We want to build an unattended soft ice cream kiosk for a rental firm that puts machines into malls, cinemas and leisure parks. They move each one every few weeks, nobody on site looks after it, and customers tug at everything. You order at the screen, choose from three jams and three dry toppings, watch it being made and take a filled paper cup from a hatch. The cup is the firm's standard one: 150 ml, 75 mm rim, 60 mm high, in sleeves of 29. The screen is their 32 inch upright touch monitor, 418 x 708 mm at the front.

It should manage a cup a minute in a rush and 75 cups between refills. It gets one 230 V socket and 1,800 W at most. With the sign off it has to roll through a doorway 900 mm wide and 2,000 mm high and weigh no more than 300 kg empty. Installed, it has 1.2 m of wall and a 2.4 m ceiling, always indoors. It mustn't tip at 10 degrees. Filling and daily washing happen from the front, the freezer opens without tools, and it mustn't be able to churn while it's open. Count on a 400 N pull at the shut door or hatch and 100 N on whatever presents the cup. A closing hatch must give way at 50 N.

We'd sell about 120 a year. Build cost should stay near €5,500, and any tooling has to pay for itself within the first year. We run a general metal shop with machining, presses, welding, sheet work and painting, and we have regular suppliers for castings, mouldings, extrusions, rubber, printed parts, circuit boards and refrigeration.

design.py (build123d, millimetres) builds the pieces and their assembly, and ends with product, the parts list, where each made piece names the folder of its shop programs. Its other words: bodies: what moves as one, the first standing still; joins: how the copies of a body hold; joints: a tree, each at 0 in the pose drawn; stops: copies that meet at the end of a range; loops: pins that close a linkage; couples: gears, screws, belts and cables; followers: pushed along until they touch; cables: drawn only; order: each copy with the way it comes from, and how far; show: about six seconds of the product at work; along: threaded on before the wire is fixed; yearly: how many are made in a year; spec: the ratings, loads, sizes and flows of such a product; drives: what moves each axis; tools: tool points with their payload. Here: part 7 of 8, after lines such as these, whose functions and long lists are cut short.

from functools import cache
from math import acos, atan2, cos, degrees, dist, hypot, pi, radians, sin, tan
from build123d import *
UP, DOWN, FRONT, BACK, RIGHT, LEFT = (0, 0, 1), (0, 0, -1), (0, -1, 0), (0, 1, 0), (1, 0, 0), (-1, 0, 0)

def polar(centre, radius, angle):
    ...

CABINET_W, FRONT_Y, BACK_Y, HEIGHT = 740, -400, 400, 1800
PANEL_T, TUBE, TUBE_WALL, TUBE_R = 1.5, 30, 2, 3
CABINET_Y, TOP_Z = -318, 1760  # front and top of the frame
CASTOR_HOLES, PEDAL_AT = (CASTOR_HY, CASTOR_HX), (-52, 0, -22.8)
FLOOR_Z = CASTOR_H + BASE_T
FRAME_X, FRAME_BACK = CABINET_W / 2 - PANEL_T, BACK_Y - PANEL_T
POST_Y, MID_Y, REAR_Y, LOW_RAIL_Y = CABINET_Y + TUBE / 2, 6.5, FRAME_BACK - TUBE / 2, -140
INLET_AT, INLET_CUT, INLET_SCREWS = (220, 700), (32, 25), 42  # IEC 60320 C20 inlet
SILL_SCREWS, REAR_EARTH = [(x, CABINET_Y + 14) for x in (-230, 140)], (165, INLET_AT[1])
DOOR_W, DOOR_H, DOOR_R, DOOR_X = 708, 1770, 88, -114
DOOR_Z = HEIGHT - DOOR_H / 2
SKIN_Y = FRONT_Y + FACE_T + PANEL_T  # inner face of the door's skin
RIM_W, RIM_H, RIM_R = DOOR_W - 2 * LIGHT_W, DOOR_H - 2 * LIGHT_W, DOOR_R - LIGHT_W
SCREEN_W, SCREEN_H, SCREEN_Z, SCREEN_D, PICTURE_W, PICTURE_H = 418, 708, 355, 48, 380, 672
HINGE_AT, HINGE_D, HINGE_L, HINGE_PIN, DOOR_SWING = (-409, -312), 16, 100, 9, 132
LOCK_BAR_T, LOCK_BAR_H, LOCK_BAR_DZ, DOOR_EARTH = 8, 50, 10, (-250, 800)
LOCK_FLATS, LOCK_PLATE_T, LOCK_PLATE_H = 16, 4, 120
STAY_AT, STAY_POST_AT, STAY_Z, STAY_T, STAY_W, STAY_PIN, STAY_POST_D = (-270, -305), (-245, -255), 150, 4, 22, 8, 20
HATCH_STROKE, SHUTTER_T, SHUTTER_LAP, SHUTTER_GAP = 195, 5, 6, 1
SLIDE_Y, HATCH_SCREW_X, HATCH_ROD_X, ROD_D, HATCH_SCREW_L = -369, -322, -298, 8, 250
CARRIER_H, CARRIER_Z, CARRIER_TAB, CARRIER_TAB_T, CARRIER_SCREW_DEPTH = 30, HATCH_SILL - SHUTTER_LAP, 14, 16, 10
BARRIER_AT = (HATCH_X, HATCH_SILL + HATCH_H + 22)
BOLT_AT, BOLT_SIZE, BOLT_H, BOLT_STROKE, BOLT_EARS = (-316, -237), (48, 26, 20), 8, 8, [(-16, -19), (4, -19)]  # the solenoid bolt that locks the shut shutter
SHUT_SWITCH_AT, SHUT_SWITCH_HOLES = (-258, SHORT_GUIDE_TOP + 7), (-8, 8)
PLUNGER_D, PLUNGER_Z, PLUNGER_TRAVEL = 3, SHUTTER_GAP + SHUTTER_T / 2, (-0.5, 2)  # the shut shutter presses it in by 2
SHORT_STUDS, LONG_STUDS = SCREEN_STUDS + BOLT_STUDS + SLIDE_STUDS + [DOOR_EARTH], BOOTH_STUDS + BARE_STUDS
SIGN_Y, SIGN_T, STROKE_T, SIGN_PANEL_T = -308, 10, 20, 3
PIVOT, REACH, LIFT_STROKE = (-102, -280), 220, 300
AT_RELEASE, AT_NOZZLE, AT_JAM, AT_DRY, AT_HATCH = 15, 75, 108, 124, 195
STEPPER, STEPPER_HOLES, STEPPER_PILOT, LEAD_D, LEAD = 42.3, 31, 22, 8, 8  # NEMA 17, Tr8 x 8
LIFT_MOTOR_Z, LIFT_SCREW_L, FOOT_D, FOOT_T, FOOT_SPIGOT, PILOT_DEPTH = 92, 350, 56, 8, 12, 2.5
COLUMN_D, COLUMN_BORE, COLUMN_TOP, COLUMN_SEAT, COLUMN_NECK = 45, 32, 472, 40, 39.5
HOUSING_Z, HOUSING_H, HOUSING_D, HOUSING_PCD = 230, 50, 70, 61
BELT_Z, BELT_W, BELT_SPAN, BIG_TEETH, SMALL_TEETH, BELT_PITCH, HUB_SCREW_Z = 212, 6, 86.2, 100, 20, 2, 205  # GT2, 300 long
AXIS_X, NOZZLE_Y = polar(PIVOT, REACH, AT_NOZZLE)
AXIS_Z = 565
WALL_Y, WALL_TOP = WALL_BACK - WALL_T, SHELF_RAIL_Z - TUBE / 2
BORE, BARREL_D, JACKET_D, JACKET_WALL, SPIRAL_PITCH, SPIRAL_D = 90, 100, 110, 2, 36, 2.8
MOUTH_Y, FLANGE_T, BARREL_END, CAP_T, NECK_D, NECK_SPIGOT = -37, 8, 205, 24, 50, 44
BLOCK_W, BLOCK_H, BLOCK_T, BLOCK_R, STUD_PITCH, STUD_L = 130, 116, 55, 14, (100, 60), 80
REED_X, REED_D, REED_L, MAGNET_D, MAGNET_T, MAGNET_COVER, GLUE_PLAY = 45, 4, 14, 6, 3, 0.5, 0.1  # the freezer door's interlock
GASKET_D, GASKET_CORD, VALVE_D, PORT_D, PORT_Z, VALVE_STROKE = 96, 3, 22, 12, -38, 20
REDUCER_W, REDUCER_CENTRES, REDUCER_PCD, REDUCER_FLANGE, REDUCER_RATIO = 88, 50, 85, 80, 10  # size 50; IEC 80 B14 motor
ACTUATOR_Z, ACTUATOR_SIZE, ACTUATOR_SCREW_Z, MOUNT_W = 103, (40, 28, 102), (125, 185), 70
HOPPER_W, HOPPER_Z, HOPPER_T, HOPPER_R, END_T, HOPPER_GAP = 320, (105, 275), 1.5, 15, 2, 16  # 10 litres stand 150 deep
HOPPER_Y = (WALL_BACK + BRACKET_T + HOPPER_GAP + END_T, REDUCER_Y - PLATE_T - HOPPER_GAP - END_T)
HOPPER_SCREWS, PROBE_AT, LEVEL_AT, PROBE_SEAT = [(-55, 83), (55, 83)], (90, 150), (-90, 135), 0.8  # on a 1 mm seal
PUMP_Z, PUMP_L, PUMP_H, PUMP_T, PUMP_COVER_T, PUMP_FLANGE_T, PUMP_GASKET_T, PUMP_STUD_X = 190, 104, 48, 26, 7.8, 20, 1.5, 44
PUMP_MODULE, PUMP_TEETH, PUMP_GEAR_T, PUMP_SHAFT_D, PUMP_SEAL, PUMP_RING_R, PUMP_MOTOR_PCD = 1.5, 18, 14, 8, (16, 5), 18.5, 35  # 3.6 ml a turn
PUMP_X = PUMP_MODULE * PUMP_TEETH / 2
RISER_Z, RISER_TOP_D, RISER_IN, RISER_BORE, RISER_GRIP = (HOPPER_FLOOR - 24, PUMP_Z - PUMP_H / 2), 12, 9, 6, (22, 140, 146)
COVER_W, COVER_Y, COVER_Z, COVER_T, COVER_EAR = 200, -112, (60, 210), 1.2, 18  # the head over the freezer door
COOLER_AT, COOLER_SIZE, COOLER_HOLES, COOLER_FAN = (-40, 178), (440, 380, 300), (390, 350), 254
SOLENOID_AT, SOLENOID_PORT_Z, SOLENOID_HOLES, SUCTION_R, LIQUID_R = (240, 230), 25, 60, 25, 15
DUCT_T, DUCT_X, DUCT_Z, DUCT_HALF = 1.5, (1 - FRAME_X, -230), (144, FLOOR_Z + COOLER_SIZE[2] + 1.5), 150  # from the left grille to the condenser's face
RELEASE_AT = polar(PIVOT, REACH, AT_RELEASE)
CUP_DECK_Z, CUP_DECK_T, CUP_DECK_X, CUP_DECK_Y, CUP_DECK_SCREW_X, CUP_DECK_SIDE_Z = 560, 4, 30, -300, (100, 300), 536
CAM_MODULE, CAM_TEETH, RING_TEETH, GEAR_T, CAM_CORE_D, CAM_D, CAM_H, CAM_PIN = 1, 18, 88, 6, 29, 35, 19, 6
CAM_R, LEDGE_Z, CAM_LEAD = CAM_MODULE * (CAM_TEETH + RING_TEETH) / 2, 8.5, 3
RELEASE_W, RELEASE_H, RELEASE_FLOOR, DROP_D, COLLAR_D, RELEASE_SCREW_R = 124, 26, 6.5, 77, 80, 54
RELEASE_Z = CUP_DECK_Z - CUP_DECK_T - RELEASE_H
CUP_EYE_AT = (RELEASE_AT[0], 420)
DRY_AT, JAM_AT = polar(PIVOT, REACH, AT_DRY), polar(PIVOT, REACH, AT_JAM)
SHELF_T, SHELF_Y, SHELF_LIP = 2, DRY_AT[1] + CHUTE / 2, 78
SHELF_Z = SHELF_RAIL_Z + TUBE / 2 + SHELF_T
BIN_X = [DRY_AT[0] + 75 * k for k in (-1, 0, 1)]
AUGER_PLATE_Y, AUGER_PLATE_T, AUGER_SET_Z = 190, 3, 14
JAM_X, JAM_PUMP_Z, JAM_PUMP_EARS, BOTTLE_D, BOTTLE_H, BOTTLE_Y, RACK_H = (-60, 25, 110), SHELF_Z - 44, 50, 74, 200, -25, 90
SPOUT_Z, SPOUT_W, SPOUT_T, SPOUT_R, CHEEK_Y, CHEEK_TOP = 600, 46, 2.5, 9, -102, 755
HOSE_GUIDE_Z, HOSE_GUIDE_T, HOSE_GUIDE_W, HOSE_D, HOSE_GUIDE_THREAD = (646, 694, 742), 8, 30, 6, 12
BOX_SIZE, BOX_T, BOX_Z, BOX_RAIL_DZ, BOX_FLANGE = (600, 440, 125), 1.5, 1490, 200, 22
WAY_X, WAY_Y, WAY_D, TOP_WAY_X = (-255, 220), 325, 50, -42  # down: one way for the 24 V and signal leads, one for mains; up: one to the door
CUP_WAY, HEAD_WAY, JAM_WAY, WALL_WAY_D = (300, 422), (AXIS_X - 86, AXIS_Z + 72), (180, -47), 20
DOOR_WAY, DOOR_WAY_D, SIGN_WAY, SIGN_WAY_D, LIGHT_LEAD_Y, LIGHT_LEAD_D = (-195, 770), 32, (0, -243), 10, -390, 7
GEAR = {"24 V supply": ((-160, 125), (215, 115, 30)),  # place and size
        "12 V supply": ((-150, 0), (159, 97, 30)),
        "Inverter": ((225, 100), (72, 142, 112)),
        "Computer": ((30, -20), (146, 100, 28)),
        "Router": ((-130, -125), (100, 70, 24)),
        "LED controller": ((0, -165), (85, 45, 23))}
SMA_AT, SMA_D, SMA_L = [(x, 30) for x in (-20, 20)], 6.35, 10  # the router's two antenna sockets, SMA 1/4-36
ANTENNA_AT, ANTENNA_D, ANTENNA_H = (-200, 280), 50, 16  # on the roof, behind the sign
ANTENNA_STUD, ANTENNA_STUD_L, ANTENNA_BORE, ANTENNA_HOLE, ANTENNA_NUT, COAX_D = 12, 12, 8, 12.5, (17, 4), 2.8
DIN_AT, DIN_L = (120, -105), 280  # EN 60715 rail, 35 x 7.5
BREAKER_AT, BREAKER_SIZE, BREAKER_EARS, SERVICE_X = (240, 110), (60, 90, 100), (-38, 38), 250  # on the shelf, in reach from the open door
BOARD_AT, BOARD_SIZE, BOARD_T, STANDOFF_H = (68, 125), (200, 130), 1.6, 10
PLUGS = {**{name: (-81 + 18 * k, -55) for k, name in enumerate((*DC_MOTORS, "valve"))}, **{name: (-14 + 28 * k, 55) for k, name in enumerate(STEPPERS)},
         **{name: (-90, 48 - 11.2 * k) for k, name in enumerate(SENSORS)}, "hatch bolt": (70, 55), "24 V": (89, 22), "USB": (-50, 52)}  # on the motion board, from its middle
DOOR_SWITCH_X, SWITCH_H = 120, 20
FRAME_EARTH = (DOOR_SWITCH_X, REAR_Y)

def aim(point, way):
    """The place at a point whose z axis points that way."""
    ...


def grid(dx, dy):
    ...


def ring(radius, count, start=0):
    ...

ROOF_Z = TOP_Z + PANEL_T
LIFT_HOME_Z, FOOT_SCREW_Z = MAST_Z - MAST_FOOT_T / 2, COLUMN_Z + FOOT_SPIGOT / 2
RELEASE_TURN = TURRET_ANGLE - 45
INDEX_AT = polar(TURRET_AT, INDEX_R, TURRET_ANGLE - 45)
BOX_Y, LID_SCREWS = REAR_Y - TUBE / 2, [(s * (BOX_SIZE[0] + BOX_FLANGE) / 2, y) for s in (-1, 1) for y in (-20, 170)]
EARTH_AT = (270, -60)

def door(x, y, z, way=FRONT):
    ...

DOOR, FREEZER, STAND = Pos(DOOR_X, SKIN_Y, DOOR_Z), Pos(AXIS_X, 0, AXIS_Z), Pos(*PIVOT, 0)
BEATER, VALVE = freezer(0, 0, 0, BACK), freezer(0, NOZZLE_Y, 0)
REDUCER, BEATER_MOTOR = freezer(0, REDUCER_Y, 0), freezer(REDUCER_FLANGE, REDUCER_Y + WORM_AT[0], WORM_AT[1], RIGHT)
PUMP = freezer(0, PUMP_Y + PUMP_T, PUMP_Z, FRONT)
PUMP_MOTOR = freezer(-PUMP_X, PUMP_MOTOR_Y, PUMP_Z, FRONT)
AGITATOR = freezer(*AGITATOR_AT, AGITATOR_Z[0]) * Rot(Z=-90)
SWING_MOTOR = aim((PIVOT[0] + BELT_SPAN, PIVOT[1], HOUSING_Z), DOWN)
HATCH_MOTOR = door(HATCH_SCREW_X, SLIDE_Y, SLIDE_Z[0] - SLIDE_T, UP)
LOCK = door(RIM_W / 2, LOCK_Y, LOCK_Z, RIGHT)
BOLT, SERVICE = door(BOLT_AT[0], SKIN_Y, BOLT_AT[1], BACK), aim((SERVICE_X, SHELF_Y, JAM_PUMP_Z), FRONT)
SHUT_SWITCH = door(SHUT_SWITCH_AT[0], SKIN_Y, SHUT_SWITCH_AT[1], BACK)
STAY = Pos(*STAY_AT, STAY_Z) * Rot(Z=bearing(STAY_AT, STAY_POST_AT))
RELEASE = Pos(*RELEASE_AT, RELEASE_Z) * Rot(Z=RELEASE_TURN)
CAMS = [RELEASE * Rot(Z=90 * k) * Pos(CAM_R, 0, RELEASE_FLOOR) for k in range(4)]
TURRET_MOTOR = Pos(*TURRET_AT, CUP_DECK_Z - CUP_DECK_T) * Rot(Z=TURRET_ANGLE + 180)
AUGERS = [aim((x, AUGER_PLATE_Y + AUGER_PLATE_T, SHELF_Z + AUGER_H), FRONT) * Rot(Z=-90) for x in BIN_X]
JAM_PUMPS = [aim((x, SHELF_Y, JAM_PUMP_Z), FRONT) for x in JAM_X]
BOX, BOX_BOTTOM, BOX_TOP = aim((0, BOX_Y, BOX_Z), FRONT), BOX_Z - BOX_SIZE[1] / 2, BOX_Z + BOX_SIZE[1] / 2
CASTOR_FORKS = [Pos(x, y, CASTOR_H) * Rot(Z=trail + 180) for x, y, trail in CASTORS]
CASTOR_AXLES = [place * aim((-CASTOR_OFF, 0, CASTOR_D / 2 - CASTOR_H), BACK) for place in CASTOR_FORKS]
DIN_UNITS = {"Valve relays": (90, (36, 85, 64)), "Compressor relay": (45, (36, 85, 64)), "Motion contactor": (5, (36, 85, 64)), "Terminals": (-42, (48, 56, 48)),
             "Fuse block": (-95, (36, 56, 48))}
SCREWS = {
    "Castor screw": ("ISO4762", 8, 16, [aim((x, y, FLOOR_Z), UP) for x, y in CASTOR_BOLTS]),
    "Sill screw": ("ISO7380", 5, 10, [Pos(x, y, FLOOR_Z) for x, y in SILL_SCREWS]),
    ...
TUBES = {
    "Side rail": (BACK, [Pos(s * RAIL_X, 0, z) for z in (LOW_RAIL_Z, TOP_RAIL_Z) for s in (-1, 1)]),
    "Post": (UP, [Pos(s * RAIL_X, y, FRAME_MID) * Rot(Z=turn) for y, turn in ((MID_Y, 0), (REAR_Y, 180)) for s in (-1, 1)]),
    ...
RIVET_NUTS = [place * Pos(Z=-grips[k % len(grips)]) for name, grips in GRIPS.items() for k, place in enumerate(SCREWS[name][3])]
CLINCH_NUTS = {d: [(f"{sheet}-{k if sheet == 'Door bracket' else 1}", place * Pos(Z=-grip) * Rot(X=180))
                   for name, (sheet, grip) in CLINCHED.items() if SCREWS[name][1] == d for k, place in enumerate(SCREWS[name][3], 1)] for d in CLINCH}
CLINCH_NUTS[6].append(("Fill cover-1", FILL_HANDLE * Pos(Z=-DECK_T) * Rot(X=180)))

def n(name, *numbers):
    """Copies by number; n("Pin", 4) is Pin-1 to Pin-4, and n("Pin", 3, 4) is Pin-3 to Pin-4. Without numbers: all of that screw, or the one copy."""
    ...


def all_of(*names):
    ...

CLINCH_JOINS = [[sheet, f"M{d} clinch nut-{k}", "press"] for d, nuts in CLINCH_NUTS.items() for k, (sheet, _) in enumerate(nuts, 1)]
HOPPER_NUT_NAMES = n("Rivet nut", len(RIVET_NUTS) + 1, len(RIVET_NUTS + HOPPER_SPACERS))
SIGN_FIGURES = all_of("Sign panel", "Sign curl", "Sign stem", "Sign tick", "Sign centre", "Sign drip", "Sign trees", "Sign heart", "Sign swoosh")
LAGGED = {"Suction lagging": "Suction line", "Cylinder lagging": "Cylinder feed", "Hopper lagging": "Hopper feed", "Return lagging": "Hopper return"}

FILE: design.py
BODIES = {
    "cabinet": n("Base plate"),
    "door": all_of("Door skin", "Door face", "Hinge rim", "Lock rim", ("Door bracket", 6), ("Hinge sleeve", 2), "Door liner", "Edge light", "Window", "Screen case", "Screen glass",
                   ("Short stud", len(SHORT_STUDS)), ("Long stud", len(LONG_STUDS)), ("Door nut", len(SHORT_STUDS + LONG_STUDS)), "Lock barrel", "Lock nut", "Shutter guide", "Hatch frame", "Hatch rod", "Hatch motor", "Hatch sensor",
                   "Hatch buffer", "Door grommet", "Short guide", "Earth lug-3", *[nut for sheet, nut, _ in CLINCH_JOINS if sheet.startswith("Door bracket")],
                   "Liner screw", "Hatch motor screw", "Rod screw", "Lock plate", "Stay plate", "Stay screw-1", "Stay nut", "Shutter switch", "Bolt case", "Booth wall", "Booth floor", "Booth top"),
    "stay": n("Door stay"),
    "bolt": n("Bolt tongue"),
    "plunger": n("Switch plunger"),
    "lock": all_of("Lock plug", "Lock hook"),
    "shutter": all_of("Shutter", "Shutter carrier", "Hatch nut", "Shutter screw", "Hatch nut screw"),
    "hatch screw": n("Hatch screw"),
    "column": all_of("Column", "Column foot", "Column head", "Column pulley", ("Bearing inner ring", 2), "Splash ring", "Lift motor", "Home switch-2", "Pulley screw",
                     "Switch nut-2", "Bearing spacer", "Lift motor screw", "Foot screw", "Bush screw"),
    "swing rotor": all_of("Swing shaft", "Motor pulley", "Pinion screw"),
    "arm": all_of("Mast", "Mast plug", "Mast foot", "Mast piston", "Lift nut", "Arm", "Cup holder", "Cup", "Lift nut screw", "Arm screw", "Seat screw", "Holder screw", ("Holder nut", 2)),
    "lift screw": n("Lift screw"),
    "turret": all_of("Turret shaft", "Turret hub", ("Turret disc", 2), ("Cup tube", 4), ("Index magnet", 4), ("Cup stack", 3), "Hub screw", "Hub set screw"),
    "drive cam": all_of("Drive cam", "Release shaft", "Cam screw"),
    "release ring": n("Ring gear"),
    **{f"cam {k}": [f"Release cam-{k}"] for k in (1, 2, 3)},
    "valve": all_of("Valve piston", ("Valve ring", 2), "Valve rod", "Valve yoke"),
    "beater": all_of("Beater shaft", "Beater core", ("Beater spider", 4), ("Beater helix", 2), ("Scraper", 3), "Beater nose", "Reducer output", "Beater seal", ("Scraper pad", 3)),
    "agitator": all_of("Agitator", "Agitator shaft"),
    "beater rotor": n("Beater rotor"),
    "pump gear": all_of("Pump gear", "Pump shaft"),
    "pump idler": n("Pump idler"),
    **{f"auger {k}": [f"Auger-{k}", f"Auger shaft-{k}", f"Auger set screw-{k}"] for k in (1, 2, 3)},
    **{f"jam rotor {k}": [f"Jam rotor-{k}"] for k in (1, 2, 3)},
    **{f"{part} {k}": [f"Castor {part}-{k}"] for part in ("fork", "wheel", "pedal") for k in (1, 2, 3, 4)},
}


def joined(how, first, *others):
    return [[all_of(first)[0], other, how] for other in all_of(*others)]


def tube_at(place):
    """The tube of the frame that a rivet nut is set in."""
    middle = (place * Pos(Z=-TUBE / 2)).position
    return next(f"{name}-{k}" for name, (way, places) in TUBES.items() for k, tube in enumerate(places, 1) if (middle - tube.position).cross(Vector(way)).length < 0.1)


JOINS = [
    # The frame is MIG welded
    *joined("weld", "Base plate", ("Side rail", 2), ("Cross rail", 2)),
    *[j for k in (1, 2) for j in joined("weld", f"Side rail-{k}", f"Post-{k}", f"Post-{k + 2}", f"Door post-{k}", ("Cross rail", 2))],
    *[j for k in (1, 2) for j in joined("weld", f"Side rail-{k + 2}", f"Post-{k}", f"Post-{k + 2}", f"Door post-{k}", ("Cross rail", 7, 8))],
    *[j for k in (1, 2) for j in joined("weld", f"Post-{k}", "Freezer rail-1", "Cross rail-3", f"Short rail-{k}")],
    *[j for k in (1, 2) for j in joined("weld", f"Post-{k + 2}", ("Cross rail", 4, 6), f"Short rail-{k}")],
    *joined("weld", "Freezer rail-2", ("Short rail", 2)),
    *joined("weld", "Door post-1", ("Hinge pin", 2)), *joined("weld", "Door post-2", "Lock bar"), *joined("weld", "Sill", "Motor well"),
    *joined("weld", "Base plate", "Stay post"), *joined("weld", "Air duct", "Duct floor"),
    *CLINCH_JOINS, *joined("press", "Door skin", ("Short stud", len(SHORT_STUDS)), ("Long stud", len(LONG_STUDS))), *joined("press", "Electrical box", ("Standoff", 6)),
    *[[tube_at(place), f"Rivet nut-{k}", "crimp"] for k, place in enumerate(RIVET_NUTS, 1)],
    *[[end, nut, "crimp"] for end, nut in zip(["Hopper front-1"] * 2 + ["Hopper back-1"] * 2, HOPPER_NUT_NAMES)],
    # Door and fascia are laser welded; the fascia's studs are projection welded
    *joined("weld", "Fascia", "Fascia rim", ("Fascia stud", 3)),
    *joined("weld", "Door skin", "Hinge rim", "Lock rim"),
    *joined("weld", "Hinge rim", "Lock rim", ("Door bracket", 3)),
    *joined("weld", "Lock rim", ("Door bracket", 4, 6)), *joined("weld", "Lock plate", "Lock rim", "Door skin"), *joined("weld", "Stay plate", "Hinge rim", "Door skin"),
    *joined("weld", "Door bracket-1", "Hinge sleeve-1"), *joined("weld", "Door bracket-3", "Hinge sleeve-2"),
    # Solvent cement on the sign and the turret; tape on the door, whose thickness is left out
    *joined("glue", "Door skin", "Door face", "Window"), *joined("glue", "Edge light", "Hinge rim", "Lock rim"),
    *joined("glue", "Door seal", "Door post-1", "Cross rail-7", "Fascia", "Sill"),
    *joined("glue", "Sign board", *SIGN_FIGURES, "Sign light"),
    *joined("glue", "Turret disc-1", ("Cup tube", 4), ("Index magnet", 4)), *joined("glue", "Turret disc-2", ("Cup tube", 4)),
    # The interlock's switch is bedded in silicone, and its magnet is potted flush in food grade epoxy
    *joined("glue", "Cylinder flange", "Interlock switch"), *joined("glue", "Freezer door", "Interlock magnet"),
    *joined("weld", "Barrel", "Cylinder end", "Cylinder bracket", "Cylinder flange", "Flow spiral"),
    *joined("weld", "Jacket", "Cylinder end", "Cylinder bracket"), *joined("weld", "Cylinder bracket", "Actuator mount"),
    *joined("weld", "Feed pipe", "Cylinder end", "Hopper"), *joined("weld", "Hopper", "Hopper front", "Hopper back"), *joined("weld", "Pickup tube", "Pump cover", "Air tube"),
    *joined("weld", "Agitator post", "Hopper", "Agitator foot"), *joined("weld", "Hopper back", ("Pump stud", 2)),
    *joined("weld", "Booth wall", "Booth floor", "Booth top"), *joined("weld", "Condensate pan", ("Pan end", 2), "Pan drain"), *joined("solder", "Jacket", "Jacket inlet", "Jacket outlet"),
    *joined("solder", "Hopper", "Hopper coil"), *joined("solder", "Suction line", "Jacket outlet", "Suction stub"), *joined("solder", "Liquid line", "Liquid stub", "Solenoid block"),
    *joined("solder", "Cylinder feed", "Solenoid block", "Jacket inlet"), *joined("solder", "Hopper feed", "Solenoid block", "Hopper coil"),
    *joined("solder", "Pressure regulator", "Hopper coil", "Hopper return"), *joined("solder", "Hopper return", "Suction line"),
    *joined("glue", "Insulation", "Jacket", "Hopper"),
    *[j for foam, line in LAGGED.items() for j in joined("glue", foam, line)],
    *joined("weld", "Beater spider-1", "Beater nose"), *joined("weld", "Beater spider-4", "Beater shaft"), *joined("weld", "Beater core", ("Beater spider", 4)),
    *[j for k in (1, 2) for j in joined("weld", f"Beater helix-{k}", ("Beater spider", 4))],
    *joined("weld", "Mast", "Mast foot", "Mast plug"), *joined("weld", "Drip tray", ("Tray end", 2)), *joined("weld", "Head cover", "Head top"),
    *[j for plate in ("Funnel plate", "Funnel front") for j in joined("weld", plate, ("Funnel side", 2), "Chute")],
    *joined("press", "Beater shaft", "Beater seal"), *joined("press", "Feed tube", "Check valve"), *[[f"Scraper-{k}", f"Scraper pad-{k}", "press"] for k in (1, 2, 3)],
    *joined("snap", "Beater core", ("Scraper pad", 3)), *joined("press", "Pump body", "Outlet ring"),  # this O-ring's grip holds the feed tube up
    *joined("press", "Cylinder end", "Rear bush"), *joined("press", "Pump body", "Pump seal", "Idler pin"), *joined("press", "Freezer door", "Nose bush"),
    *joined("press", "Bearing housing", ("Bearing outer ring", 2)), *joined("press", "Column", ("Bearing inner ring", 2), "Splash ring"),
    *joined("press", "Release housing", ("Cam pin", 3)), *joined("press", "Hatch rod", "Hatch buffer"),
    *joined("snap", "Electrical box", ("Box grommet", 3)), *joined("snap", "Shelf", ("Shelf grommet", 2), "Small grommet-3"),
    *joined("snap", "Chamber wall", ("Small grommet", 2)), *joined("snap", "Door liner", "Door grommet"), *joined("snap", "Roof", "Roof grommet"),
    *joined("snap", "DIN rail", *DIN_UNITS),
    *[j for lid in n("Hopper lid", 2) for j in joined("rests", lid, "Hopper", "Hopper front", "Hopper back")], *joined("rests", "Agitator", "Agitator shaft"),
    *joined("rests", "Drip tray", "Chamber floor"), *joined("rests", "Drip grille", "Drip tray"), *joined("rests", "Cup", "Cup holder"),
    *[j for k in (1, 2, 3) for j in joined("rests", f"Jam bottle-{k}", "Shelf") + joined("rests", f"Canister lid-{k}", f"Canister-{k}")],
]


def joint(name, kind, on, moves, place, axis, limits=None, **more):
    return {"name": name, "type": kind, "on": on, "moves": moves, "at": list(place.position), "axis": list(axis), **({"range": list(limits)} if limits else {}), **more}


JOINTS = [
    joint("swing", "hinge", "cabinet", "column", STAND * Pos(Z=HOUSING_Z + HOUSING_H / 2), UP, (AT_RELEASE - AT_HATCH, 0)),
    joint("swing rotor", "hinge", "cabinet", "swing rotor", SWING_MOTOR, UP),
    joint("lift", "slide", "column", "arm", STAND * Pos(Z=COLUMN_TOP), UP, (0, LIFT_STROKE)),
    joint("lift screw", "hinge", "column", "lift screw", STAND * Pos(Z=LIFT_MOTOR_Z), UP),
    joint("turret", "hinge", "cabinet", "turret", TURRET_MOTOR, UP),
    joint("release", "hinge", "cabinet", "drive cam", CAMS[0], UP),
    joint("release ring", "hinge", "cabinet", "release ring", RELEASE * Pos(Z=RELEASE_FLOOR), UP),
    *[joint(f"cam {k}", "hinge", "cabinet", f"cam {k}", CAMS[k], UP) for k in (1, 2, 3)],
    joint("valve", "slide", "cabinet", "valve", VALVE, UP, (0, VALVE_STROKE)),
    joint("beater", "hinge", "cabinet", "beater", REDUCER, BACK),
    joint("beater rotor", "hinge", "cabinet", "beater rotor", BEATER_MOTOR, RIGHT),
    joint("mix pump", "hinge", "cabinet", "pump gear", PUMP_MOTOR, FRONT),
    joint("pump idler", "hinge", "cabinet", "pump idler", PUMP * Pos(PUMP_X, 0, PUMP_T - PUMP_GEAR_T / 2), FRONT),
    joint("agitator", "hinge", "cabinet", "agitator", AGITATOR, UP),
    *[joint(f"auger {k}", "hinge", "cabinet", f"auger {k}", place, BACK) for k, place in enumerate(AUGERS, 1)],
    *[joint(f"jam {k}", "hinge", "cabinet", f"jam rotor {k}", place, FRONT) for k, place in enumerate(JAM_PUMPS, 1)],
    joint("door", "hinge", "cabinet", "door", Pos(*HINGE_AT, DOOR_Z), DOWN, (0, DOOR_SWING), after={"lock": 90}, holds_by=["Lock hook-1", "Lock bar-1"]),
    joint("lock", "hinge", "door", "lock", LOCK, LEFT, (0, 90), holds_by=["Lock plug-1", "Lock barrel-1"]),
    joint("stay", "hinge", "door", "stay", STAY * Pos(Z=STAY_T / 2), UP),
    joint("hatch bolt", "slide", "door", "bolt", BOLT * Pos(Z=3.5), LEFT, (0, BOLT_STROKE)),
    joint("hatch", "slide", "door", "shutter", door(HATCH_ROD_X, SLIDE_Y, CARRIER_Z), DOWN, (0, HATCH_STROKE), after={"hatch bolt": BOLT_STROKE}),
    joint("hatch screw", "hinge", "door", "hatch screw", HATCH_MOTOR, UP),
    joint("hatch shut", "slide", "door", "plunger", SHUT_SWITCH * Pos(Z=PLUNGER_Z), DOWN, PLUNGER_TRAVEL),
    # A castor's pedal, trodden down, locks its wheel and its swivel
    *[joint(f"castor {k}", "hinge", "cabinet", f"fork {k}", place, UP) for k, place in enumerate(CASTOR_FORKS, 1)],
    *[joint(f"wheel {k}", "hinge", f"fork {k}", f"wheel {k}", place, place.z_axis.direction) for k, place in enumerate(CASTOR_AXLES, 1)],
    *[joint(f"brake {k}", "hinge", f"fork {k}", f"pedal {k}", place * Pos(PEDAL_AT), (place * aim((0, 0, 0), FRONT)).z_axis.direction, (0, 15), holds_by=[f"Castor pedal-{k}", f"Castor fork-{k}"])
      for k, place in enumerate(CASTOR_FORKS, 1)],
]

COUPLES = [
    {"follows": "swing rotor", "drive": "swing", "between": ["Motor pulley-1", "Column pulley-1"], "belt": "Swing belt-1"},
    {"follows": "lift screw", "drive": "lift", "ratio": -360 / LEAD, "between": ["Lift screw-1", "Lift nut-1"], "unit": True},
    {"follows": "hatch screw", "drive": "hatch", "ratio": 360 / LEAD, "between": ["Hatch screw-1", "Hatch nut-1"], "unit": True},
    {"follows": "beater rotor", "drive": "beater", "ratio": REDUCER_RATIO, "between": ["Beater rotor-1", "Reducer output-1"], "unit": True},
    {"follows": "pump idler", "drive": "mix pump", "ratio": -1, "between": ["Pump idler-1", "Pump gear-1"]},
    {"follows": "release ring", "drive": "release", "ratio": -CAM_TEETH / RING_TEETH, "between": ["Ring gear-1", "Drive cam-1"]},
    *[{"follows": f"cam {k}", "drive": "release ring", "ratio": -RING_TEETH / CAM_TEETH, "between": [f"Release cam-{k}", "Ring gear-1"]} for k in (1, 2, 3)],
]


def drive(name, fixed, moving, rated, peak, speed):
    return {"joint": name, "by": all_of(fixed, moving), "rated": rated, "peak": peak, "speed": speed, "brake": False}


DRIVES = [
    drive("lift", "Lift motor", "Lift screw", 80, 100, 80),
    drive("swing", "Swing motor", "Swing shaft", 1.2, 1.7, 90),
    drive("turret", "Turret motor", "Turret shaft", 3, 3.5, 36),
    drive("release", "Release motor", "Release shaft", 0.7, 1, 210),
    drive("valve", "Valve actuator", "Valve rod", 300, 300, 15),
    drive("beater", "Beater motor", "Beater rotor", 40, 60, 672),  # at 40 Hz, to keep within 1,800 W
    drive("mix pump", "Pump motor", "Pump shaft", 1, 1.5, 1800),
    drive("agitator", "Agitator motor", "Agitator shaft", 1, 1.5, 360),
    *[drive(f"auger {k}", f"Auger motor-{k}", f"Auger shaft-{k}", 1, 1.5, 360) for k in (1, 2, 3)],
    *[drive(f"jam {k}", f"Jam pump-{k}", f"Jam rotor-{k}", 0.3, 0.4, 900) for k in (1, 2, 3)],
    drive("hatch", "Hatch motor", "Hatch screw", 20, 30, 80),  # its driver is set so low that a hand stalls it
    drive("hatch bolt", "Bolt case", "Bolt tongue", 3, 5, 80),
]


# ---------------------------------------------------------------- Cables and hoses
# Each is drawn as one cord for all its cores; the plugs, and the ties that hold it to the frame every 200 mm, are left out
def lead(d, *corners, finish="dark grey rubber"):
    """A cable through corners, each rounded to four diameters. A name among them is the body that carries those after it."""
    body, points = "cabinet", []
    for corner in corners:
        if isinstance(corner, str):
            body = corner
        else:
            points.append((body, Vector(corner)))
    ways = [(b - a).normalized() for (_, a), (_, b) in zip(points, points[1:])]
    through = [(*points[0], ways[0])]
    for (body, p), u, v in zip(points[1:], ways, ways[1:]):
        half = radians(u.get_angle(v)) / 2
        if half < 0.01:
            through.append((body, p, u))
            continue
        back, inward = 4 * d * tan(half), (v - u).normalized() * 4 * d * (1 / cos(half) - 1)
        through += [(body, p - u * back, u), (body, p + inward, (u + v).normalized()), (body, p + v * back, v)]
    through.append((*points[-1], ways[-1]))
    return {"d": d, "finish": finish, "through": [[body, [round(c, 2) for c in p], [round(c, 3) for c in way]] for body, p, way in through]}


def boxed(x, y, z):
    return tuple((BOX * Pos(x, y, z)).position)


def plug(name):
    return (BOARD_AT[0] + PLUGS[name][0], BOARD_AT[1] + PLUGS[name][1], STANDOFF_H + BOARD_T)


def terminal(name, k):
    """The k-th terminal of a unit in the box, counted from the middle of its row; on the DIN rail, the k-th of a unit's four, from 0."""
    if name in GEAR:
        (x, y), (w, h, d) = GEAR[name]
        return (x + 9.5 * (k + (min(int(w / 12), 9) + 1) % 2 / 2), y + 7 - h / 2, BOX_T + d - 6)
    x, (w, h, d) = DIN_UNITS[name]
    dx, dy = grid(w / 2, 0.75 * h)[k]
    return (DIN_AT[0] + x + dx, DIN_AT[1] + dy, BOX_T + 0.65 * d - 8)


def over(start, level, *corners):
    """Out from a terminal, and across the box at that level."""
    return [boxed(*start), *[boxed(x, y, level) for x, y in (start[:2], *corners)]]


def jumper(d, start, end, level, *corners, finish="#3b6fd0 rubber"):
    return lead(d, *over(start, level, *corners, end[:2]), boxed(*end), finish=finish)


def down(start, column, row, z):
    """From a terminal through the left-hand grommets, in a lane of its own, down to a height."""
    x, y = WAY_X[0] + 5.5 * column, WAY_Y - 5.5 * row
    level = 80 + 5 * row + 0.4 * column
    return [*over(start, level, (x, -70 - 5 * column), (x, -130)), boxed(x, -190, BOX_Y - y), (x, y, z)]


def up(start, column, row, z):
    """From a terminal through the grommet in the box's top."""
    x, y = TOP_WAY_X + 7 * column, WAY_Y - 7 * row
    return [*over(start, 104 + 7 * row, (x, 60 + 8 * column)), boxed(x, 185, BOX_Y - y), (x, y, z + 7 * row)]


def to_arm(name, column, row):
    """Forward over the condenser's duct, down in front of it, and on under the chamber's floor."""
    lane = down(plug(name), column, row, 510)
    x, y, z, high, front = -312 + 5.5 * column, lane[-1][1], 215 - 5.5 * row, DUCT_Z[1] + 4 - 5.5 * row, 17 + 5.5 * row
    return [*lane, (x, y, 465), (x, y, high), (x, front, high), (x, front, z), (x, -150, z)]


def to_cups(name, column, row, dx, dz):
    x, z = CUP_WAY[0] + dx, CUP_WAY[1] + dz
    lane = down(plug(name), column, row, z)
    return [*lane, (lane[-1][0], 90 + 2 * dx, z), (x, 90 + 2 * dx, z), (x, -45 - 2 * dz, z)]


def to_head(dx, dz, y):
    return [(HEAD_WAY[0] + dx, at, HEAD_WAY[1] + dz) for at in (y, -45)]


def to_door(start, column, row):
    """Under the roof, and through a hanging loop into the door."""
    x, z = DOOR_X + DOOR_WAY[0] + 7 * column, DOOR_Z + DOOR_WAY[1] - 7 * row
    lane = up(start, column, row, 1738)
    top = lane[-1][2]
    return [*lane, (lane[-1][0], 200, top), (x, -20, top), (x, -140 - 7 * row, top), (x, -140 - 7 * row, z - 200 - 7 * row), (x, -215, z - 200 - 7 * row),
            "door", (x, -290 + 7 * row, z - 200 - 7 * row), (x, -290 + 7 * row, z)]


def on_column(radius, angle, z):
    return (*polar(PIVOT, radius, AT_HATCH + angle), z)


def in_door(column, row, y):
    return (DOOR_X + DOOR_WAY[0] + 7 * column, y, DOOR_Z + DOOR_WAY[1] - 7 * row)


def mains(x, y, z):
    return [(WAY_X[1] + x, WAY_Y + y, at) for at in (BOX_BOTTOM + 12, z)]


def coax(k):
    """From a socket of the router through the grommet in the box's top, and up into the antenna's stud."""
    (x, y), (_, _, d) = GEAR["Router"]
    lane = up((x + SMA_AT[k][0], y + SMA_AT[k][1], BOX_T + d + SMA_L), -2, k, BOX_TOP + 18)
    stud = (ANTENNA_AT[0], ANTENNA_AT[1] + (0.5 - k) * (COAX_D + 0.4))
    return lead(COAX_D, *lane, (*stud, lane[-1][2]), (*stud, ROOF_Z), finish="black rubber")


def jam_hoses(k):
    x, barb, front = JAM_X[k], (SHELF_Y - 13, JAM_PUMP_Z + 33), SHELF_Y - 65 - 7 * k
    sx, sy = [JAM_AT[i] + ring(SPOUT_R, 3, 90)[k][i] for i in (0, 1)]
    top, hose = SHELF_Z + BOTTLE_H + 40, ("#a82438 rubber", "#5a341e rubber", "#e8a020 rubber")[k]
    return [lead(HOSE_D, (x, BOTTLE_Y, SHELF_Z + 3), (x, BOTTLE_Y, top), (x - 10, barb[0], top), (x - 10, *barb), finish=hose),
            lead(HOSE_D, (x + 10, *barb), (x + 10, barb[0], barb[1] + 30), (x + 10, front, barb[1] + 30), (x + 10, front, JAM_PUMP_Z - 24), (sx, front, JAM_PUMP_Z - 24), (sx, front, 830 - 7 * k),
                 (sx, sy, 830 - 7 * k), (sx, sy, SPOUT_Z + SPOUT_T + 14), finish=hose)]


RELEASE_CAN, TURRET_CAN = polar(RELEASE_AT, CAM_R + 7, RELEASE_TURN), TURRET_MOTOR * Pos(-95, 0, -16.5)
HATCH_PLUG, HATCH_EYE = (HATCH_MOTOR * Pos(0, STEPPER / 2 - 6, -29)).position, door(BARRIER_AT[0] - 10, SKIN_Y + 5, BARRIER_AT[1] + 8).position
KEYPAD_BACK, SCREEN_TOP, SLACK = COVER_Y + 19, DOOR_Z + SCREEN_Z + SCREEN_H / 2, (AT_RELEASE - AT_HATCH) / 2
RELAY_FOOT, INVERTER_FOOT = DIN_AT[1] - DIN_UNITS["Compressor relay"][1][1] / 2, GEAR["Inverter"][0][1] - GEAR["Inverter"][1][1] / 2
TERMINALS_FOOT, BREAKER_BACK = DIN_AT[1] - DIN_UNITS["Terminals"][1][1] / 2, BREAKER_AT[1] + BREAKER_SIZE[1] / 2
SHUT_SWITCH_TOP, BOLT_TOP = door(SHUT_SWITCH_AT[0], SKIN_Y + 5, SHUT_SWITCH_AT[1] + 6).position, (BOLT * Pos(-6, -BOLT_SIZE[1] / 2, 14)).position
AGITATOR_CAN = (AGITATOR * Pos(-95, 0, -16.5)).position
MAINS_LEAD, EARTH_LEAD = {"finish": "black rubber"}, {"finish": "#b8c828 rubber"}

# Supply rails
#   230 V 16 A: inlet, earth-leakage breaker on the shelf, terminals; from there the two supplies, the inverter, the compressor relay and, by a 1 A fuse, the valve relays.
#       Box, frame, door and rear panel each have an earth screw of their own. Roof and sides are earthed by screws that bite through their coat, drawn plain
#   24 V 14.6 A: Motor supply. Through the 2 A fuse terminal to the freezer controller, and through the motion contactor to the motion board (10 A fuse).
#       The door switch feeds the contactor's coil. Opening the door cuts every drive on the board, the agitator, the coils of compressor relay and valve relays
#       and, by the second pole, the inverter's enable: the cylinder is never cooled while its beater can't turn.
#       The service key bridges the door switch, for washing, priming and indexing the turret. Its second pole tells the freezer controller, and so the computer,
#       which then keeps arm and hatch off.
#       The interlock switch lies in series with the freezer controller's run line to the inverter, and no key bridges it: the beater can't turn with the freezer door off.
#   12 V 12.5 A: Screen supply, through the fuse block: screen 5 A, LED controller with the edge light 4 A, computer with router 2 A, sign light 1 A.
#   5 V 0.5 A: the board's own regulator, behind a diode, so that the computer's USB can't feed the motors' rail backward.
# Drives and inputs; each has the cable of its name below
#   swing and lift set to 1.5 A, hatch to 0.4 A: a DRV8825 each.     valve 1 A: DRV8871 bridge.
#   turret 0.6 A, release 0.4 A, augers 0.6 A, jam pumps 0.5 A, hatch bolt 0.3 A: a low-side MOSFET and a 0.75 A resettable fuse each; mix pump 2.2 A, with one of 2.5 A.
#   swing home, lift home, index, cup eye, hatch eye, release encoder, hatch shut: the board's seven inputs. The arm moves only while the hatch is shut and bolted.
#   beater 3.3 A: inverter, set to 40 Hz.     compressor and condenser fan 3.5 A: compressor relay.     refrigerant valves: valve relays.     agitator 0.6 A: freezer controller.
#   The freezer controller reads the three probes, the contactor and the interlock, and switches agitator, inverter and relays; its cord carries 24 V only.
#   The 24 V sensors have JST XH plugs; the 5 V encoder has a JST PH plug, which fits none of their sockets.
#   Router to the antenna on the roof: two coaxial leads, 4G and Wi-Fi.
#   Computer to board: USB. Computer to freezer controller: RS232. A sale starts the beater by it, and is refused while the mix is low, warm or not yet firm.
CABLES = [
    # Mains
    lead(8, (INLET_AT[0], BACK_Y - 24, INLET_AT[1]), *[(WAY_X[1], WAY_Y + 9, z) for z in (INLET_AT[1], SHELF_Z + 40)], (BREAKER_AT[0] + 14, BREAKER_BACK, SHELF_Z + 40), **MAINS_LEAD),
    lead(8, (BREAKER_AT[0] - 8, BREAKER_BACK, SHELF_Z + 62), *mains(0, 9, SHELF_Z + 62)[::-1], boxed(WAY_X[1], -176, 34.5), boxed(90, -176, 24), boxed(90, TERMINALS_FOOT, 24), **MAINS_LEAD),
    jumper(5, terminal("Terminals", 3), terminal("Valve relays", 1), 88, finish="black rubber"),
    jumper(5, terminal("Terminals", 1), terminal("24 V supply", -4), 58, (-120, -56), finish="black rubber"),
    jumper(5, terminal("Terminals", 0), terminal("12 V supply", -4), 56, finish="black rubber"),
    jumper(5, terminal("Terminals", 2), terminal("Compressor relay", 1), 95, finish="black rubber"),
    lead(5, *over(terminal("Terminals", 3), 75, (219, -30), (219, INVERTER_FOOT)), **MAINS_LEAD),  # inverter
    lead(8, boxed(246, INVERTER_FOOT, 48), boxed(246, -150, 48), *mains(12, -5, AXIS_Z + 50), (AXIS_X + REDUCER_FLANGE + 128, WAY_Y - 5, AXIS_Z + 50), **MAINS_LEAD),  # beater
    lead(7, boxed(170, RELAY_FOOT, 40), boxed(170, RELAY_FOOT - 16, 40), *mains(-12, 0, 760), (300, 300, 650), (300, 300, 270), (170, 190, 270), (COOLER_AT[0] + 148, 190, 270), **MAINS_LEAD),  # compressor
    lead(5, (90, COOLER_AT[1], FLOOR_Z + 194), (90, COOLER_AT[1], 375), (-130, COOLER_AT[1], 375), (-130, COOLER_AT[1], FLOOR_Z + COOLER_SIZE[2] / 2 + 48), **MAINS_LEAD),  # condenser fan
    lead(5, *over(terminal("Valve relays", 2), 63, (WAY_X[1] - 2, -185)), (WAY_X[1] - 2, BOX_Y - 63, 780), (290, 310, 650), (290, 310, 300),
         (SOLENOID_AT[0], SOLENOID_AT[1] + 12, 230), (SOLENOID_AT[0], SOLENOID_AT[1] + 12, FLOOR_Z + 74), **MAINS_LEAD),  # refrigerant valves
    # Earth: box, frame, rear panel and door
    jumper(3, terminal("Terminals", 2), (EARTH_AT[0], EARTH_AT[1] + 10, BOX_T + 8.5), 102, **EARTH_LEAD),
    lead(3, *over(terminal("Terminals", 0), 66, (90, -182), (WAY_X[1] + 10, -182)), boxed(WAY_X[1] + 10, -200, 32), (WAY_X[1] + 10, BOX_Y - 32, SHELF_Z + 70),
         *[(FRAME_EARTH[0], FRAME_EARTH[1] - 10, SHELF_Z + z) for z in (50, 8.5)], **EARTH_LEAD),
    lead(3, *[(INLET_AT[0] - 10, y, INLET_AT[1] + 8) for y in (BACK_Y - 24, 355)], *[(REAR_EARTH[0], y, REAR_EARTH[1] + 10) for y in (355, FRAME_BACK - 8.5)], **EARTH_LEAD),
    lead(3, *to_door(terminal("Terminals", 1), -1, 0), in_door(-1, 0, -366), *[(DOOR_X + DOOR_EARTH[0], y, DOOR_Z + DOOR_EARTH[1] - 10) for y in (-366, SKIN_Y + 8.5)], **EARTH_LEAD),
    # In the box
    lead(3, *over(terminal("Motion contactor", 2), 90, (208, -20), (208, INVERTER_FOOT)), finish="#3b6fd0 rubber"),  # the inverter's enable
    jumper(5, terminal("24 V supply", 4), terminal("Motion contactor", 1), 72, finish="#c0281e rubber"),
    jumper(5, terminal("Motion contactor", 3), plug("24 V"), 78, finish="#c0281e rubber"),
    jumper(4, terminal("24 V supply", 2), terminal("Terminals", 1), 64, finish="#c0281e rubber"),
    jumper(3, terminal("Terminals", 3), terminal("Compressor relay", 0), 108), jumper(3, terminal("Terminals", 2), terminal("Valve relays", 0), 113),  # coils, from the freezer controller
    *[jumper(3, terminal("Motion contactor", 3), terminal(name, k), level, finish="#c0281e rubber")  # their feed, and the door input and the agitator's
      for name, k, level in (("Compressor relay", 3, 70), ("Valve relays", 3, 100), ("Terminals", 3, 69))],
    lead(3, *over(terminal("Terminals", 3), 82, (200, -20), (200, INVERTER_FOOT)), finish="#3b6fd0 rubber"),
    jumper(5, terminal("12 V supply", 4), terminal("Fuse block", 1), 62, finish="#c0281e rubber"),
    jumper(4, terminal("Fuse block", 3), terminal("Computer", -4), 54), jumper(4, terminal("Fuse block", 3), terminal("Router", 3), 68),
    jumper(4, terminal("Computer", -3), terminal("Router", 2), 44), jumper(4, terminal("Computer", 0), plug("USB"), 50),
    jumper(4, terminal("Fuse block", 2), terminal("LED controller", 3), 50, finish="#c0281e rubber"),
    coax(0), coax(1),  # antenna

    # Toppings
    *[lead(4, *down(plug(f"auger {k + 1}"), k - 1, 3, SHELF_Z + 78), (x, 262, SHELF_Z + 78), (x, AUGER_PLATE_Y + AUGER_PLATE_T + 32.25, SHELF_Z + 78)) for k, x in enumerate(BIN_X)],
    *[lead(4, *down(plug(f"jam {k + 1}"), 3, k - 1, SHELF_Z + 32 - 5 * k), (JAM_WAY[0], WAY_Y - 5.5 * (k - 1), SHELF_Z + 32 - 5 * k), *[(JAM_WAY[0], JAM_WAY[1] + 4.5 * (k - 1), z) for z in (SHELF_Z + 32 - 5 * k, JAM_PUMP_Z + 24)],
           (x + 50, JAM_WAY[1] + 4.5 * (k - 1), JAM_PUMP_Z + 24), (x + 24, JAM_WAY[1] + 4.5 * (k - 1), JAM_PUMP_Z + 20), (x + 11.3, JAM_WAY[1] + 4.5 * (k - 1), JAM_PUMP_Z + 11.3)) for k, x in enumerate(JAM_X)],
    *[hose for k in range(3) for hose in jam_hoses(k)],
    lead(5, *down(terminal("Motion contactor", 0), 2, 1, SHELF_Z + 16), (JAM_WAY[0] + 5, WAY_Y - 5.5, SHELF_Z + 16), *[(JAM_WAY[0] + 5, JAM_WAY[1] - 2, z) for z in (SHELF_Z + 16, JAM_PUMP_Z)],
         (SERVICE_X - LOCK_FLATS / 2, JAM_WAY[1] - 2, JAM_PUMP_Z)),  # service key, four cores
    # Freezer
    lead(5, *down(plug("mix pump"), 2, -2, AXIS_Z + PUMP_Z), (-150, 350, AXIS_Z + PUMP_Z), (AXIS_X - PUMP_X - 20, 350, AXIS_Z + PUMP_Z)),
    lead(4, *down(plug("valve"), 1, 2, HEAD_WAY[1] + 3), *to_head(-4, 3, 270), (HEAD_WAY[0] - 4, NOZZLE_Y, 740), (AXIS_X - ACTUATOR_SIZE[0] / 2, NOZZLE_Y, 740)),
    lead(6, *down(terminal("Terminals", 0), -3, 0, HEAD_WAY[1] - 4), *to_head(0, -4, 255), (AXIS_X - 50, -50, 690), (AXIS_X - 50, KEYPAD_BACK, 690)),  # freezer controller
    lead(3, *down(terminal("Computer", 2), -2, 1, HEAD_WAY[1] - 1.2), *to_head(-5.2, -1.2, 262), (AXIS_X - 56, -56, 700), (AXIS_X - 56, KEYPAD_BACK, 700)),  # RS232
    lead(4, *down(terminal("Terminals", 1), 2, 0, 680), (AGITATOR_CAN.X, WAY_Y, 680), (AGITATOR_CAN.X, 262, 680), (AGITATOR_CAN.X, 262, AGITATOR_CAN.Z), tuple(AGITATOR_CAN)),  # agitator
    lead(2.5, *[(x, BARREL_END + CAP_T / 2, AXIS_Z) for x in (AXIS_X - JACKET_D / 2 - PROBE_SEAT - 9, HEAD_WAY[0] + 4)],
         *to_head(4, 1.5, BARREL_END + CAP_T / 2), (AXIS_X - 42, -62, 715), (AXIS_X - 42, KEYPAD_BACK, 715)),
    *[lead(2.5, *[(AXIS_X + x, y, AXIS_Z + z) for y in (HOPPER_Y[1] + END_T + PROBE_SEAT + 9, 275 + 5 * k)], (HEAD_WAY[0] + 0.5, 275 + 5 * k, 675), *to_head(0.5, 2 + 3.3 * k, 275 + 5 * k),
           (AXIS_X - 46 - 4 * k, -62, 722), (AXIS_X - 46 - 4 * k, KEYPAD_BACK, 722)) for k, (x, z) in enumerate((PROBE_AT, LEVEL_AT))],
    lead(2.5, *[(AXIS_X + REED_X, MOUTH_Y + FLANGE_T / 2, z) for z in (AXIS_Z + BLOCK_H / 2, 690)], (AXIS_X + REED_X, KEYPAD_BACK, 690)),  # interlock
    # Cup magazine
    lead(4, *to_cups("turret", -1, 2, 2.5, 2.5), (CUP_WAY[0] + 2.5, -55, TURRET_CAN.position.Z), tuple((TURRET_CAN * Pos(-25, 0, 0)).position), tuple(TURRET_CAN.position)),
    lead(4, *to_cups("index", -1, 1, 2.5, -2.5), (*INDEX_AT, CUP_WAY[1] - 2.5), (*INDEX_AT, CUP_DECK_Z - 33.2)),
    *[lead(3, *to_cups(name, 0, row, dx, dz), (RELEASE_CAN[0], RELEASE_CAN[1] + dy, CUP_WAY[1] + dz), (RELEASE_CAN[0], RELEASE_CAN[1] + dy, RELEASE_Z - 68.5))
      for name, row, dx, dz, dy in (("release", 2, -2, 4, -8), ("encoder", 1, -4.5, 0.5, 8))],
    lead(3, *to_cups("cup eye", 0, 0, -2, -3.5), (CUP_EYE_AT[0] + 70, WALL_Y - 5, CUP_EYE_AT[1]), (CUP_EYE_AT[0] + 16, WALL_Y - 5, CUP_EYE_AT[1])),
    # Cup arm; the two leads that turn with the column hang from the middle of its swing
    lead(4, *to_arm("swing", 1, -1), (PIVOT[0] + BELT_SPAN, -190, HOUSING_Z + 35), (PIVOT[0] + BELT_SPAN, PIVOT[1] + STEPPER / 2 - 6, HOUSING_Z + 35)),
    lead(4, *to_arm("swing home", -1, -1), (-260, PIVOT[1], HUB_SCREW_Z), (PIVOT[0] - 68, PIVOT[1], HUB_SCREW_Z)),
    lead(4, *to_arm("lift", 1, -2), on_column(110, SLACK, 195), on_column(70, SLACK, 190), "column", on_column(36, -25, 180), on_column(36, -25, 120), on_column(37, 0, 80),
         on_column(37, 0, LIFT_MOTOR_Z - 43), on_column(STEPPER / 2 - 6, 0, LIFT_MOTOR_Z - 43)),
    lead(3, *to_arm("lift home", -1, -2), on_column(120, SLACK, 180), on_column(80, SLACK, 175), "column", on_column(47, 0, 175), on_column(47, 0, LIFT_HOME_Z + 3)),
    # Door and sign
    lead(4, *to_door(plug("hatch"), -1, 1), in_door(-1, 1, -342), (-410, -338, 1630), (-410, -338, HATCH_PLUG.Z + 160), (-395, -336, HATCH_PLUG.Z), (HATCH_PLUG.X, -336, HATCH_PLUG.Z), tuple(HATCH_PLUG)),
    lead(3, *to_door(plug("hatch eye"), 0, 1), in_door(0, 1, -348), (-375, -345, 1590), (-375, -345, 930), (HATCH_EYE.X, HATCH_EYE.Y, 880), tuple(HATCH_EYE)),
    lead(4, *to_door(plug("hatch shut"), 0, -1), in_door(0, -1, -354), (-385, -352, 1600), (-385, -352, 930), (SHUT_SWITCH_TOP.X, SHUT_SWITCH_TOP.Y, 880), tuple(SHUT_SWITCH_TOP)),
    lead(4, *to_door(plug("hatch bolt"), -1, -1), in_door(-1, -1, -348), (BOLT_TOP.X, -350, 1640), (BOLT_TOP.X, -350, 790), (BOLT_TOP.X, BOLT_TOP.Y, 740), tuple(BOLT_TOP)),
    *[lead(d, *to_door(start, 1, row), in_door(1, row, y), (x, y, in_door(1, row, y)[2]), (x, y, SCREEN_TOP))
      for d, start, row, x, y in ((5, terminal("Fuse block", 0), 0, -200, -362), (5, terminal("Computer", 3), -1, -160, -375))],
    lead(4, *to_door(terminal("LED controller", -3), 0, 0), in_door(0, 0, LIGHT_LEAD_Y), (DOOR_X + DOOR_WAY[0], LIGHT_LEAD_Y, DOOR_Z + RIM_H / 2 - 6)),  # edge light
    lead(4, *up(terminal("Fuse block", 2), 2, -1, 1738), (*SIGN_WAY, 1731), (*SIGN_WAY, HEIGHT + 100), (SIGN_WAY[0], SIGN_Y + 12, HEIGHT + 100)),  # sign light
    lead(4, *up(terminal("Motion contactor", 0), 2, 0, 1738), (DOOR_SWITCH_X, 150, 1738), (DOOR_SWITCH_X, -200, TOP_Z - TUBE - 10), (DOOR_SWITCH_X, POST_Y + 15, TOP_Z - TUBE - 10)),  # door switch
]


def put(way, travel, *names, **more):
    return {"put": all_of(*names), "from": list(way), "travel": travel, **more}


def by_path(moves, *names):
    return {"put": all_of(*names), "path": [list(move) for move in moves]}


def start(*names):
    return {"put": all_of(*names)}


def group(name, *steps):
    return {"group": name, "steps": list(steps)}


def by_ways(name, places, travel):
    """A step for each way that the copies go in."""
    ways = {}
    for k, place in enumerate(places, 1):
        ways.setdefault(tuple(round(v, 4) for v in place.z_axis.direction), []).append(f"{name}-{k}")
    return [put(way, travel, *names) for way, names in ways.items()]


def fasten(name, travel=0):
    return by_ways(name, SCREWS[name][3], travel or SCREWS[name][2] + 1)


def clinched(sheet):
    """A sheet with its clinch nuts, as a group of its name."""
    ways = {}
    for d, nuts in CLINCH_NUTS.items():
        for k, (copy, place) in enumerate(nuts, 1):
            if copy == all_of(sheet)[0]:
                ways.setdefault(tuple(round(v, 4) for v in place.z_axis.direction), []).append(f"M{d} clinch nut-{k}")
    return group(sheet, start(sheet), *[put(way, 8, *names) for way, names in ways.items()])


def arm_way(angle):
    return (*polar((0, 0), 1, AT_HATCH + angle), 0)


ORDER = [
    # Frame
    clinched("Base plate"), start("@Base plate"), put(UP, 40, ("Side rail", 2)), put(UP, 40, ("Cross rail", 2)), put(UP, 40, ("Post", 4)),
    put(UP, 40, ("Short rail", 2)), put(FRONT, 40, "Freezer rail-1", "Cross rail-3"), put(UP, 40, "Freezer rail-2"), put(BACK, 40, ("Cross rail", 4, 6)),
    put(UP, 40, ("Side rail", 3, 4)), put(UP, 40, ("Cross rail", 7, 8)), put(LEFT, 40, "Door post-1"), put(RIGHT, 40, "Door post-2"), put(LEFT, 30, ("Hinge pin", 2)), put(FRONT, 30, "Lock bar"),
    put(UP, 20, "Stay post"),
    *by_ways("Rivet nut", RIVET_NUTS, 20), put(BACK, 35, ("Post spacer", 3)), put(FRONT, 35, ("Stud spacer", 3)),
    put(DOWN, 40, *[f"Castor {part}-{k}" for part in ("plate", "fork", "wheel", "pedal") for k in (1, 2, 3, 4)]), *fasten("Castor screw"),
    *[by_path([(0, 0, -9), (*corner, 0)], *n("Castor nut", 16)[k::4]) for k, corner in enumerate(grid(3 * CASTOR_HOLES[0], 3 * CASTOR_HOLES[1]))],
    # Refrigeration
    by_path([(0, 0, 32), (0, 430, 0)], "Condenser", "Condenser fan", "Compressor", "Liquid stub", "Suction stub"), *fasten("Cooler screw", 325), put(DOWN, 10, ("Cooler nut", 4)),
    by_path([(20, 0, 0), (0, 0, 150)], "Liquid line"), by_path([(12, 0, 0), (0, 0, 90)], "Solenoid block"), *fasten("Solenoid screw", 90),
    # Freezer: cylinder and hopper are welded, honed and foamed on the bench; the pipes go into the hopper's floor while its ends are open
    clinched("Cylinder bracket"), clinched("Actuator mount"),
    group("cylinder", start("Barrel"), put(BACK, 20, "Cylinder end"), put(FRONT, 240, "Flow spiral"), put(FRONT, 240, "Jacket"), put(FRONT, 40, "@Cylinder bracket"),
          put(FRONT, 20, "Cylinder flange"), put(FRONT, 20, "@Actuator mount"), put(RIGHT, 10, "Jacket inlet", "Jacket outlet")),
    group("hopper", start("Hopper"), put(DOWN, 10, "Feed pipe"), put(DOWN, 170, "Agitator post"), put(DOWN, 10, "Agitator foot"), put(FRONT, 20, "Hopper front"), put(BACK, 20, "Hopper back"),
          put(BACK, 60, ("Pump stud", 2)), by_path([(0, 0, -1), (320, 0, 0)], "Hopper coil"), put(FRONT, 20, *HOPPER_NUT_NAMES[:2]), put(BACK, 20, *HOPPER_NUT_NAMES[2:])),
    group("freezer", start("@cylinder"), put(UP, 160, "@hopper"), put(LEFT, 40, "Hopper spacer-1"), put(RIGHT, 40, "Hopper spacer-2"), put(FRONT, 31, ("Hopper screw", 2)),
          put(BACK, 20, ("Hopper spacer", 3, 4)), {"put": n("Insulation"), "in_place": "poured"}, put(FRONT, 260, "Rear bush"),
          put(LEFT, 25, "Probe seal-1"), put(LEFT, 30, "Probe-1"), put(BACK, 20, ("Probe seal", 2, 3)), put(BACK, 30, ("Probe", 2, 3)), put(FRONT, 10, ("Probe nut", 2)),
          put(DOWN, 40, "Agitator motor", "Agitator shaft"), *fasten("Agitator screw")),
    put(UP, 40, "Freezer plate"), *fasten("Plate screw"),
    put(BACK, 250, "Reducer case", "Reducer output", "Beater motor", "Beater rotor"), *fasten("Reducer screw"),
    by_path([(0, -60, 0), (0, 0, 60), (0, -520, 0)], "@freezer"), by_path([(0, 0, -45), (0, -380, 0)], "Bracket screw"), put(BACK, 31, ("Hopper screw", 3, 4)),
    # A wet cloth shields the foam while the lines are brazed
    by_path([(20, 0, 0), (0, 0, 400)], "Suction line"), by_path([(28, 0, 0), (0, 0, 560)], "Cylinder feed"), by_path([(28, 0, 0), (0, 0, 600)], "Hopper feed"),
    put(RIGHT, 20, "Pressure regulator"), by_path([(12, 0, 0), (0, 0, 250)], "Hopper return"),
    group("pan", start("Condensate pan"), put(FRONT, 10, "Pan end-1"), put(BACK, 10, "Pan end-2"), put(DOWN, 10, "Pan drain")), put(FRONT, 580, "@pan"), *fasten("Pan screw"),
    group("duct", start("Air duct"), put(DOWN, 10, "Duct floor")), put(LEFT, 160, "@duct"), *fasten("Duct screw"),
    *[{"put": n(name), "in_place": "opened"} for name in LAGGED],
    group("pump drive", start("Pump motor", "Pump shaft"), put(FRONT, 55, "Pump flange"), *fasten("Pump motor screw")), put(BACK, 60, "@pump drive"), put(BACK, 12, ("Flange nut", 2)),
    group("feed", start("Feed tube"), put(DOWN, 15, "Check valve"), put(DOWN, 20, "Feed ring"), put(UP, 10, "Outlet ring")), by_path([(0, 0, 28), (0, -30, 0), (0, 0, 170)], "@feed"),
    group("pump", start("Pump body"), put(BACK, 30, "Pump seal", "Idler pin"), put(FRONT, 10, "Pump ring")),
    by_path([(0, -55, 0), (0, 0, 120)], "Pump gasket"), {**by_path([(0, -55, 0), (0, 0, 120)], "@pump"), "aside": {part: [0, 0, -RISER_IN - 1] for part in all_of("Feed tube", "Check valve", "Feed ring", "Outlet ring")}},
    put(FRONT, 25, "Pump gear"), put(FRONT, 25, "Pump idler"),
    group("pump lid", start("Pump cover"), put(FRONT, 15, "Pickup tube"), put(UP, 10, "Air tube"), put(FRONT, 8, "Relief valve")), put(FRONT, 30, "@pump lid"), put(FRONT, 20, ("Pump nut", 2)),
    put(UP, 200, "Agitator"), put(UP, 30, "Hopper lid-1"), put(UP, 30, "Hopper lid-2"), put(UP, 15, ("Knob", 2)),
    # Cup arm
    group("mast", start("Mast"), put(UP, 30, "Mast plug"), put(DOWN, 10, "Mast foot"), put(DOWN, 20, "Mast piston"), put(DOWN, 20, "Lift nut"), *fasten("Lift nut screw")),
    group("lift drive", start("Lift motor", "Lift screw"), put(UP, LIFT_SCREW_L, "Column foot"), *fasten("Lift motor screw")),
    # Each bearing is pressed on by a sleeve that bears on both its rings
    group("bearings", start("Column"), put(DOWN, 185, "Bearing outer ring-2", "Bearing inner ring-2"), put(DOWN, 180, "Bearing spacer"), put(DOWN, 185, "Bearing housing"),
          put(DOWN, 140, "Bearing outer ring-1", "Bearing inner ring-1")),
    group("arm unit", start("Arm stand"), put(UP, 140, "@bearings"), *fasten("Housing screw"), put(UP, 30, "Swing motor", "Swing shaft"), *fasten("Swing motor screw"),
          put(DOWN, 140, "Column pulley"), *fasten("Pulley screw"), put(DOWN, 25, "Motor pulley"), *fasten("Pinion screw"),
          {"put": n("Swing belt"), "in_place": "wound"},  # a closed belt, looped over both pulleys
          put(UP, 370, "@mast"), put(UP, 60, "Column head"), *fasten("Bush screw"),
          put(DOWN, 360, "@lift drive"), *fasten("Foot screw"), put(BACK, 60, "Switch nut-1"), put(LEFT, 40, "Home switch-1"),
          group("lift home", start("Home switch-2"), put(arm_way(0), 35, "Switch nut-2")), by_path([Vector(arm_way(0)) * 6, (0, 60, 0)], "@lift home")),
    clinched("Chamber floor"), by_path([(0, 0, 10), (0, -340, 0)], "@Chamber floor"), *fasten("Floor screw"),
    put(FRONT, 120, "@arm unit"), *fasten("Stand screw"), put(UP, 235, "Floor collar"), *fasten("Collar screw"), put(UP, 200, "Splash ring"),
    clinched("Sill"), group("sill unit", start("@Sill"), put(DOWN, 80, "Motor well")), put(DOWN, 80, "@sill unit"), *fasten("Sill screw"),
    # Chamber and freezer door
    clinched("Chamber wall"), put(FRONT, 110, "@Chamber wall"), *fasten("Wall screw"), put(FRONT, 10, ("Small grommet", 2)),
    clinched("Fill cover"), put(FRONT, 20, "@Fill cover"), *fasten("Fill cover screw"), put(FRONT, 15, "Knob-3"),
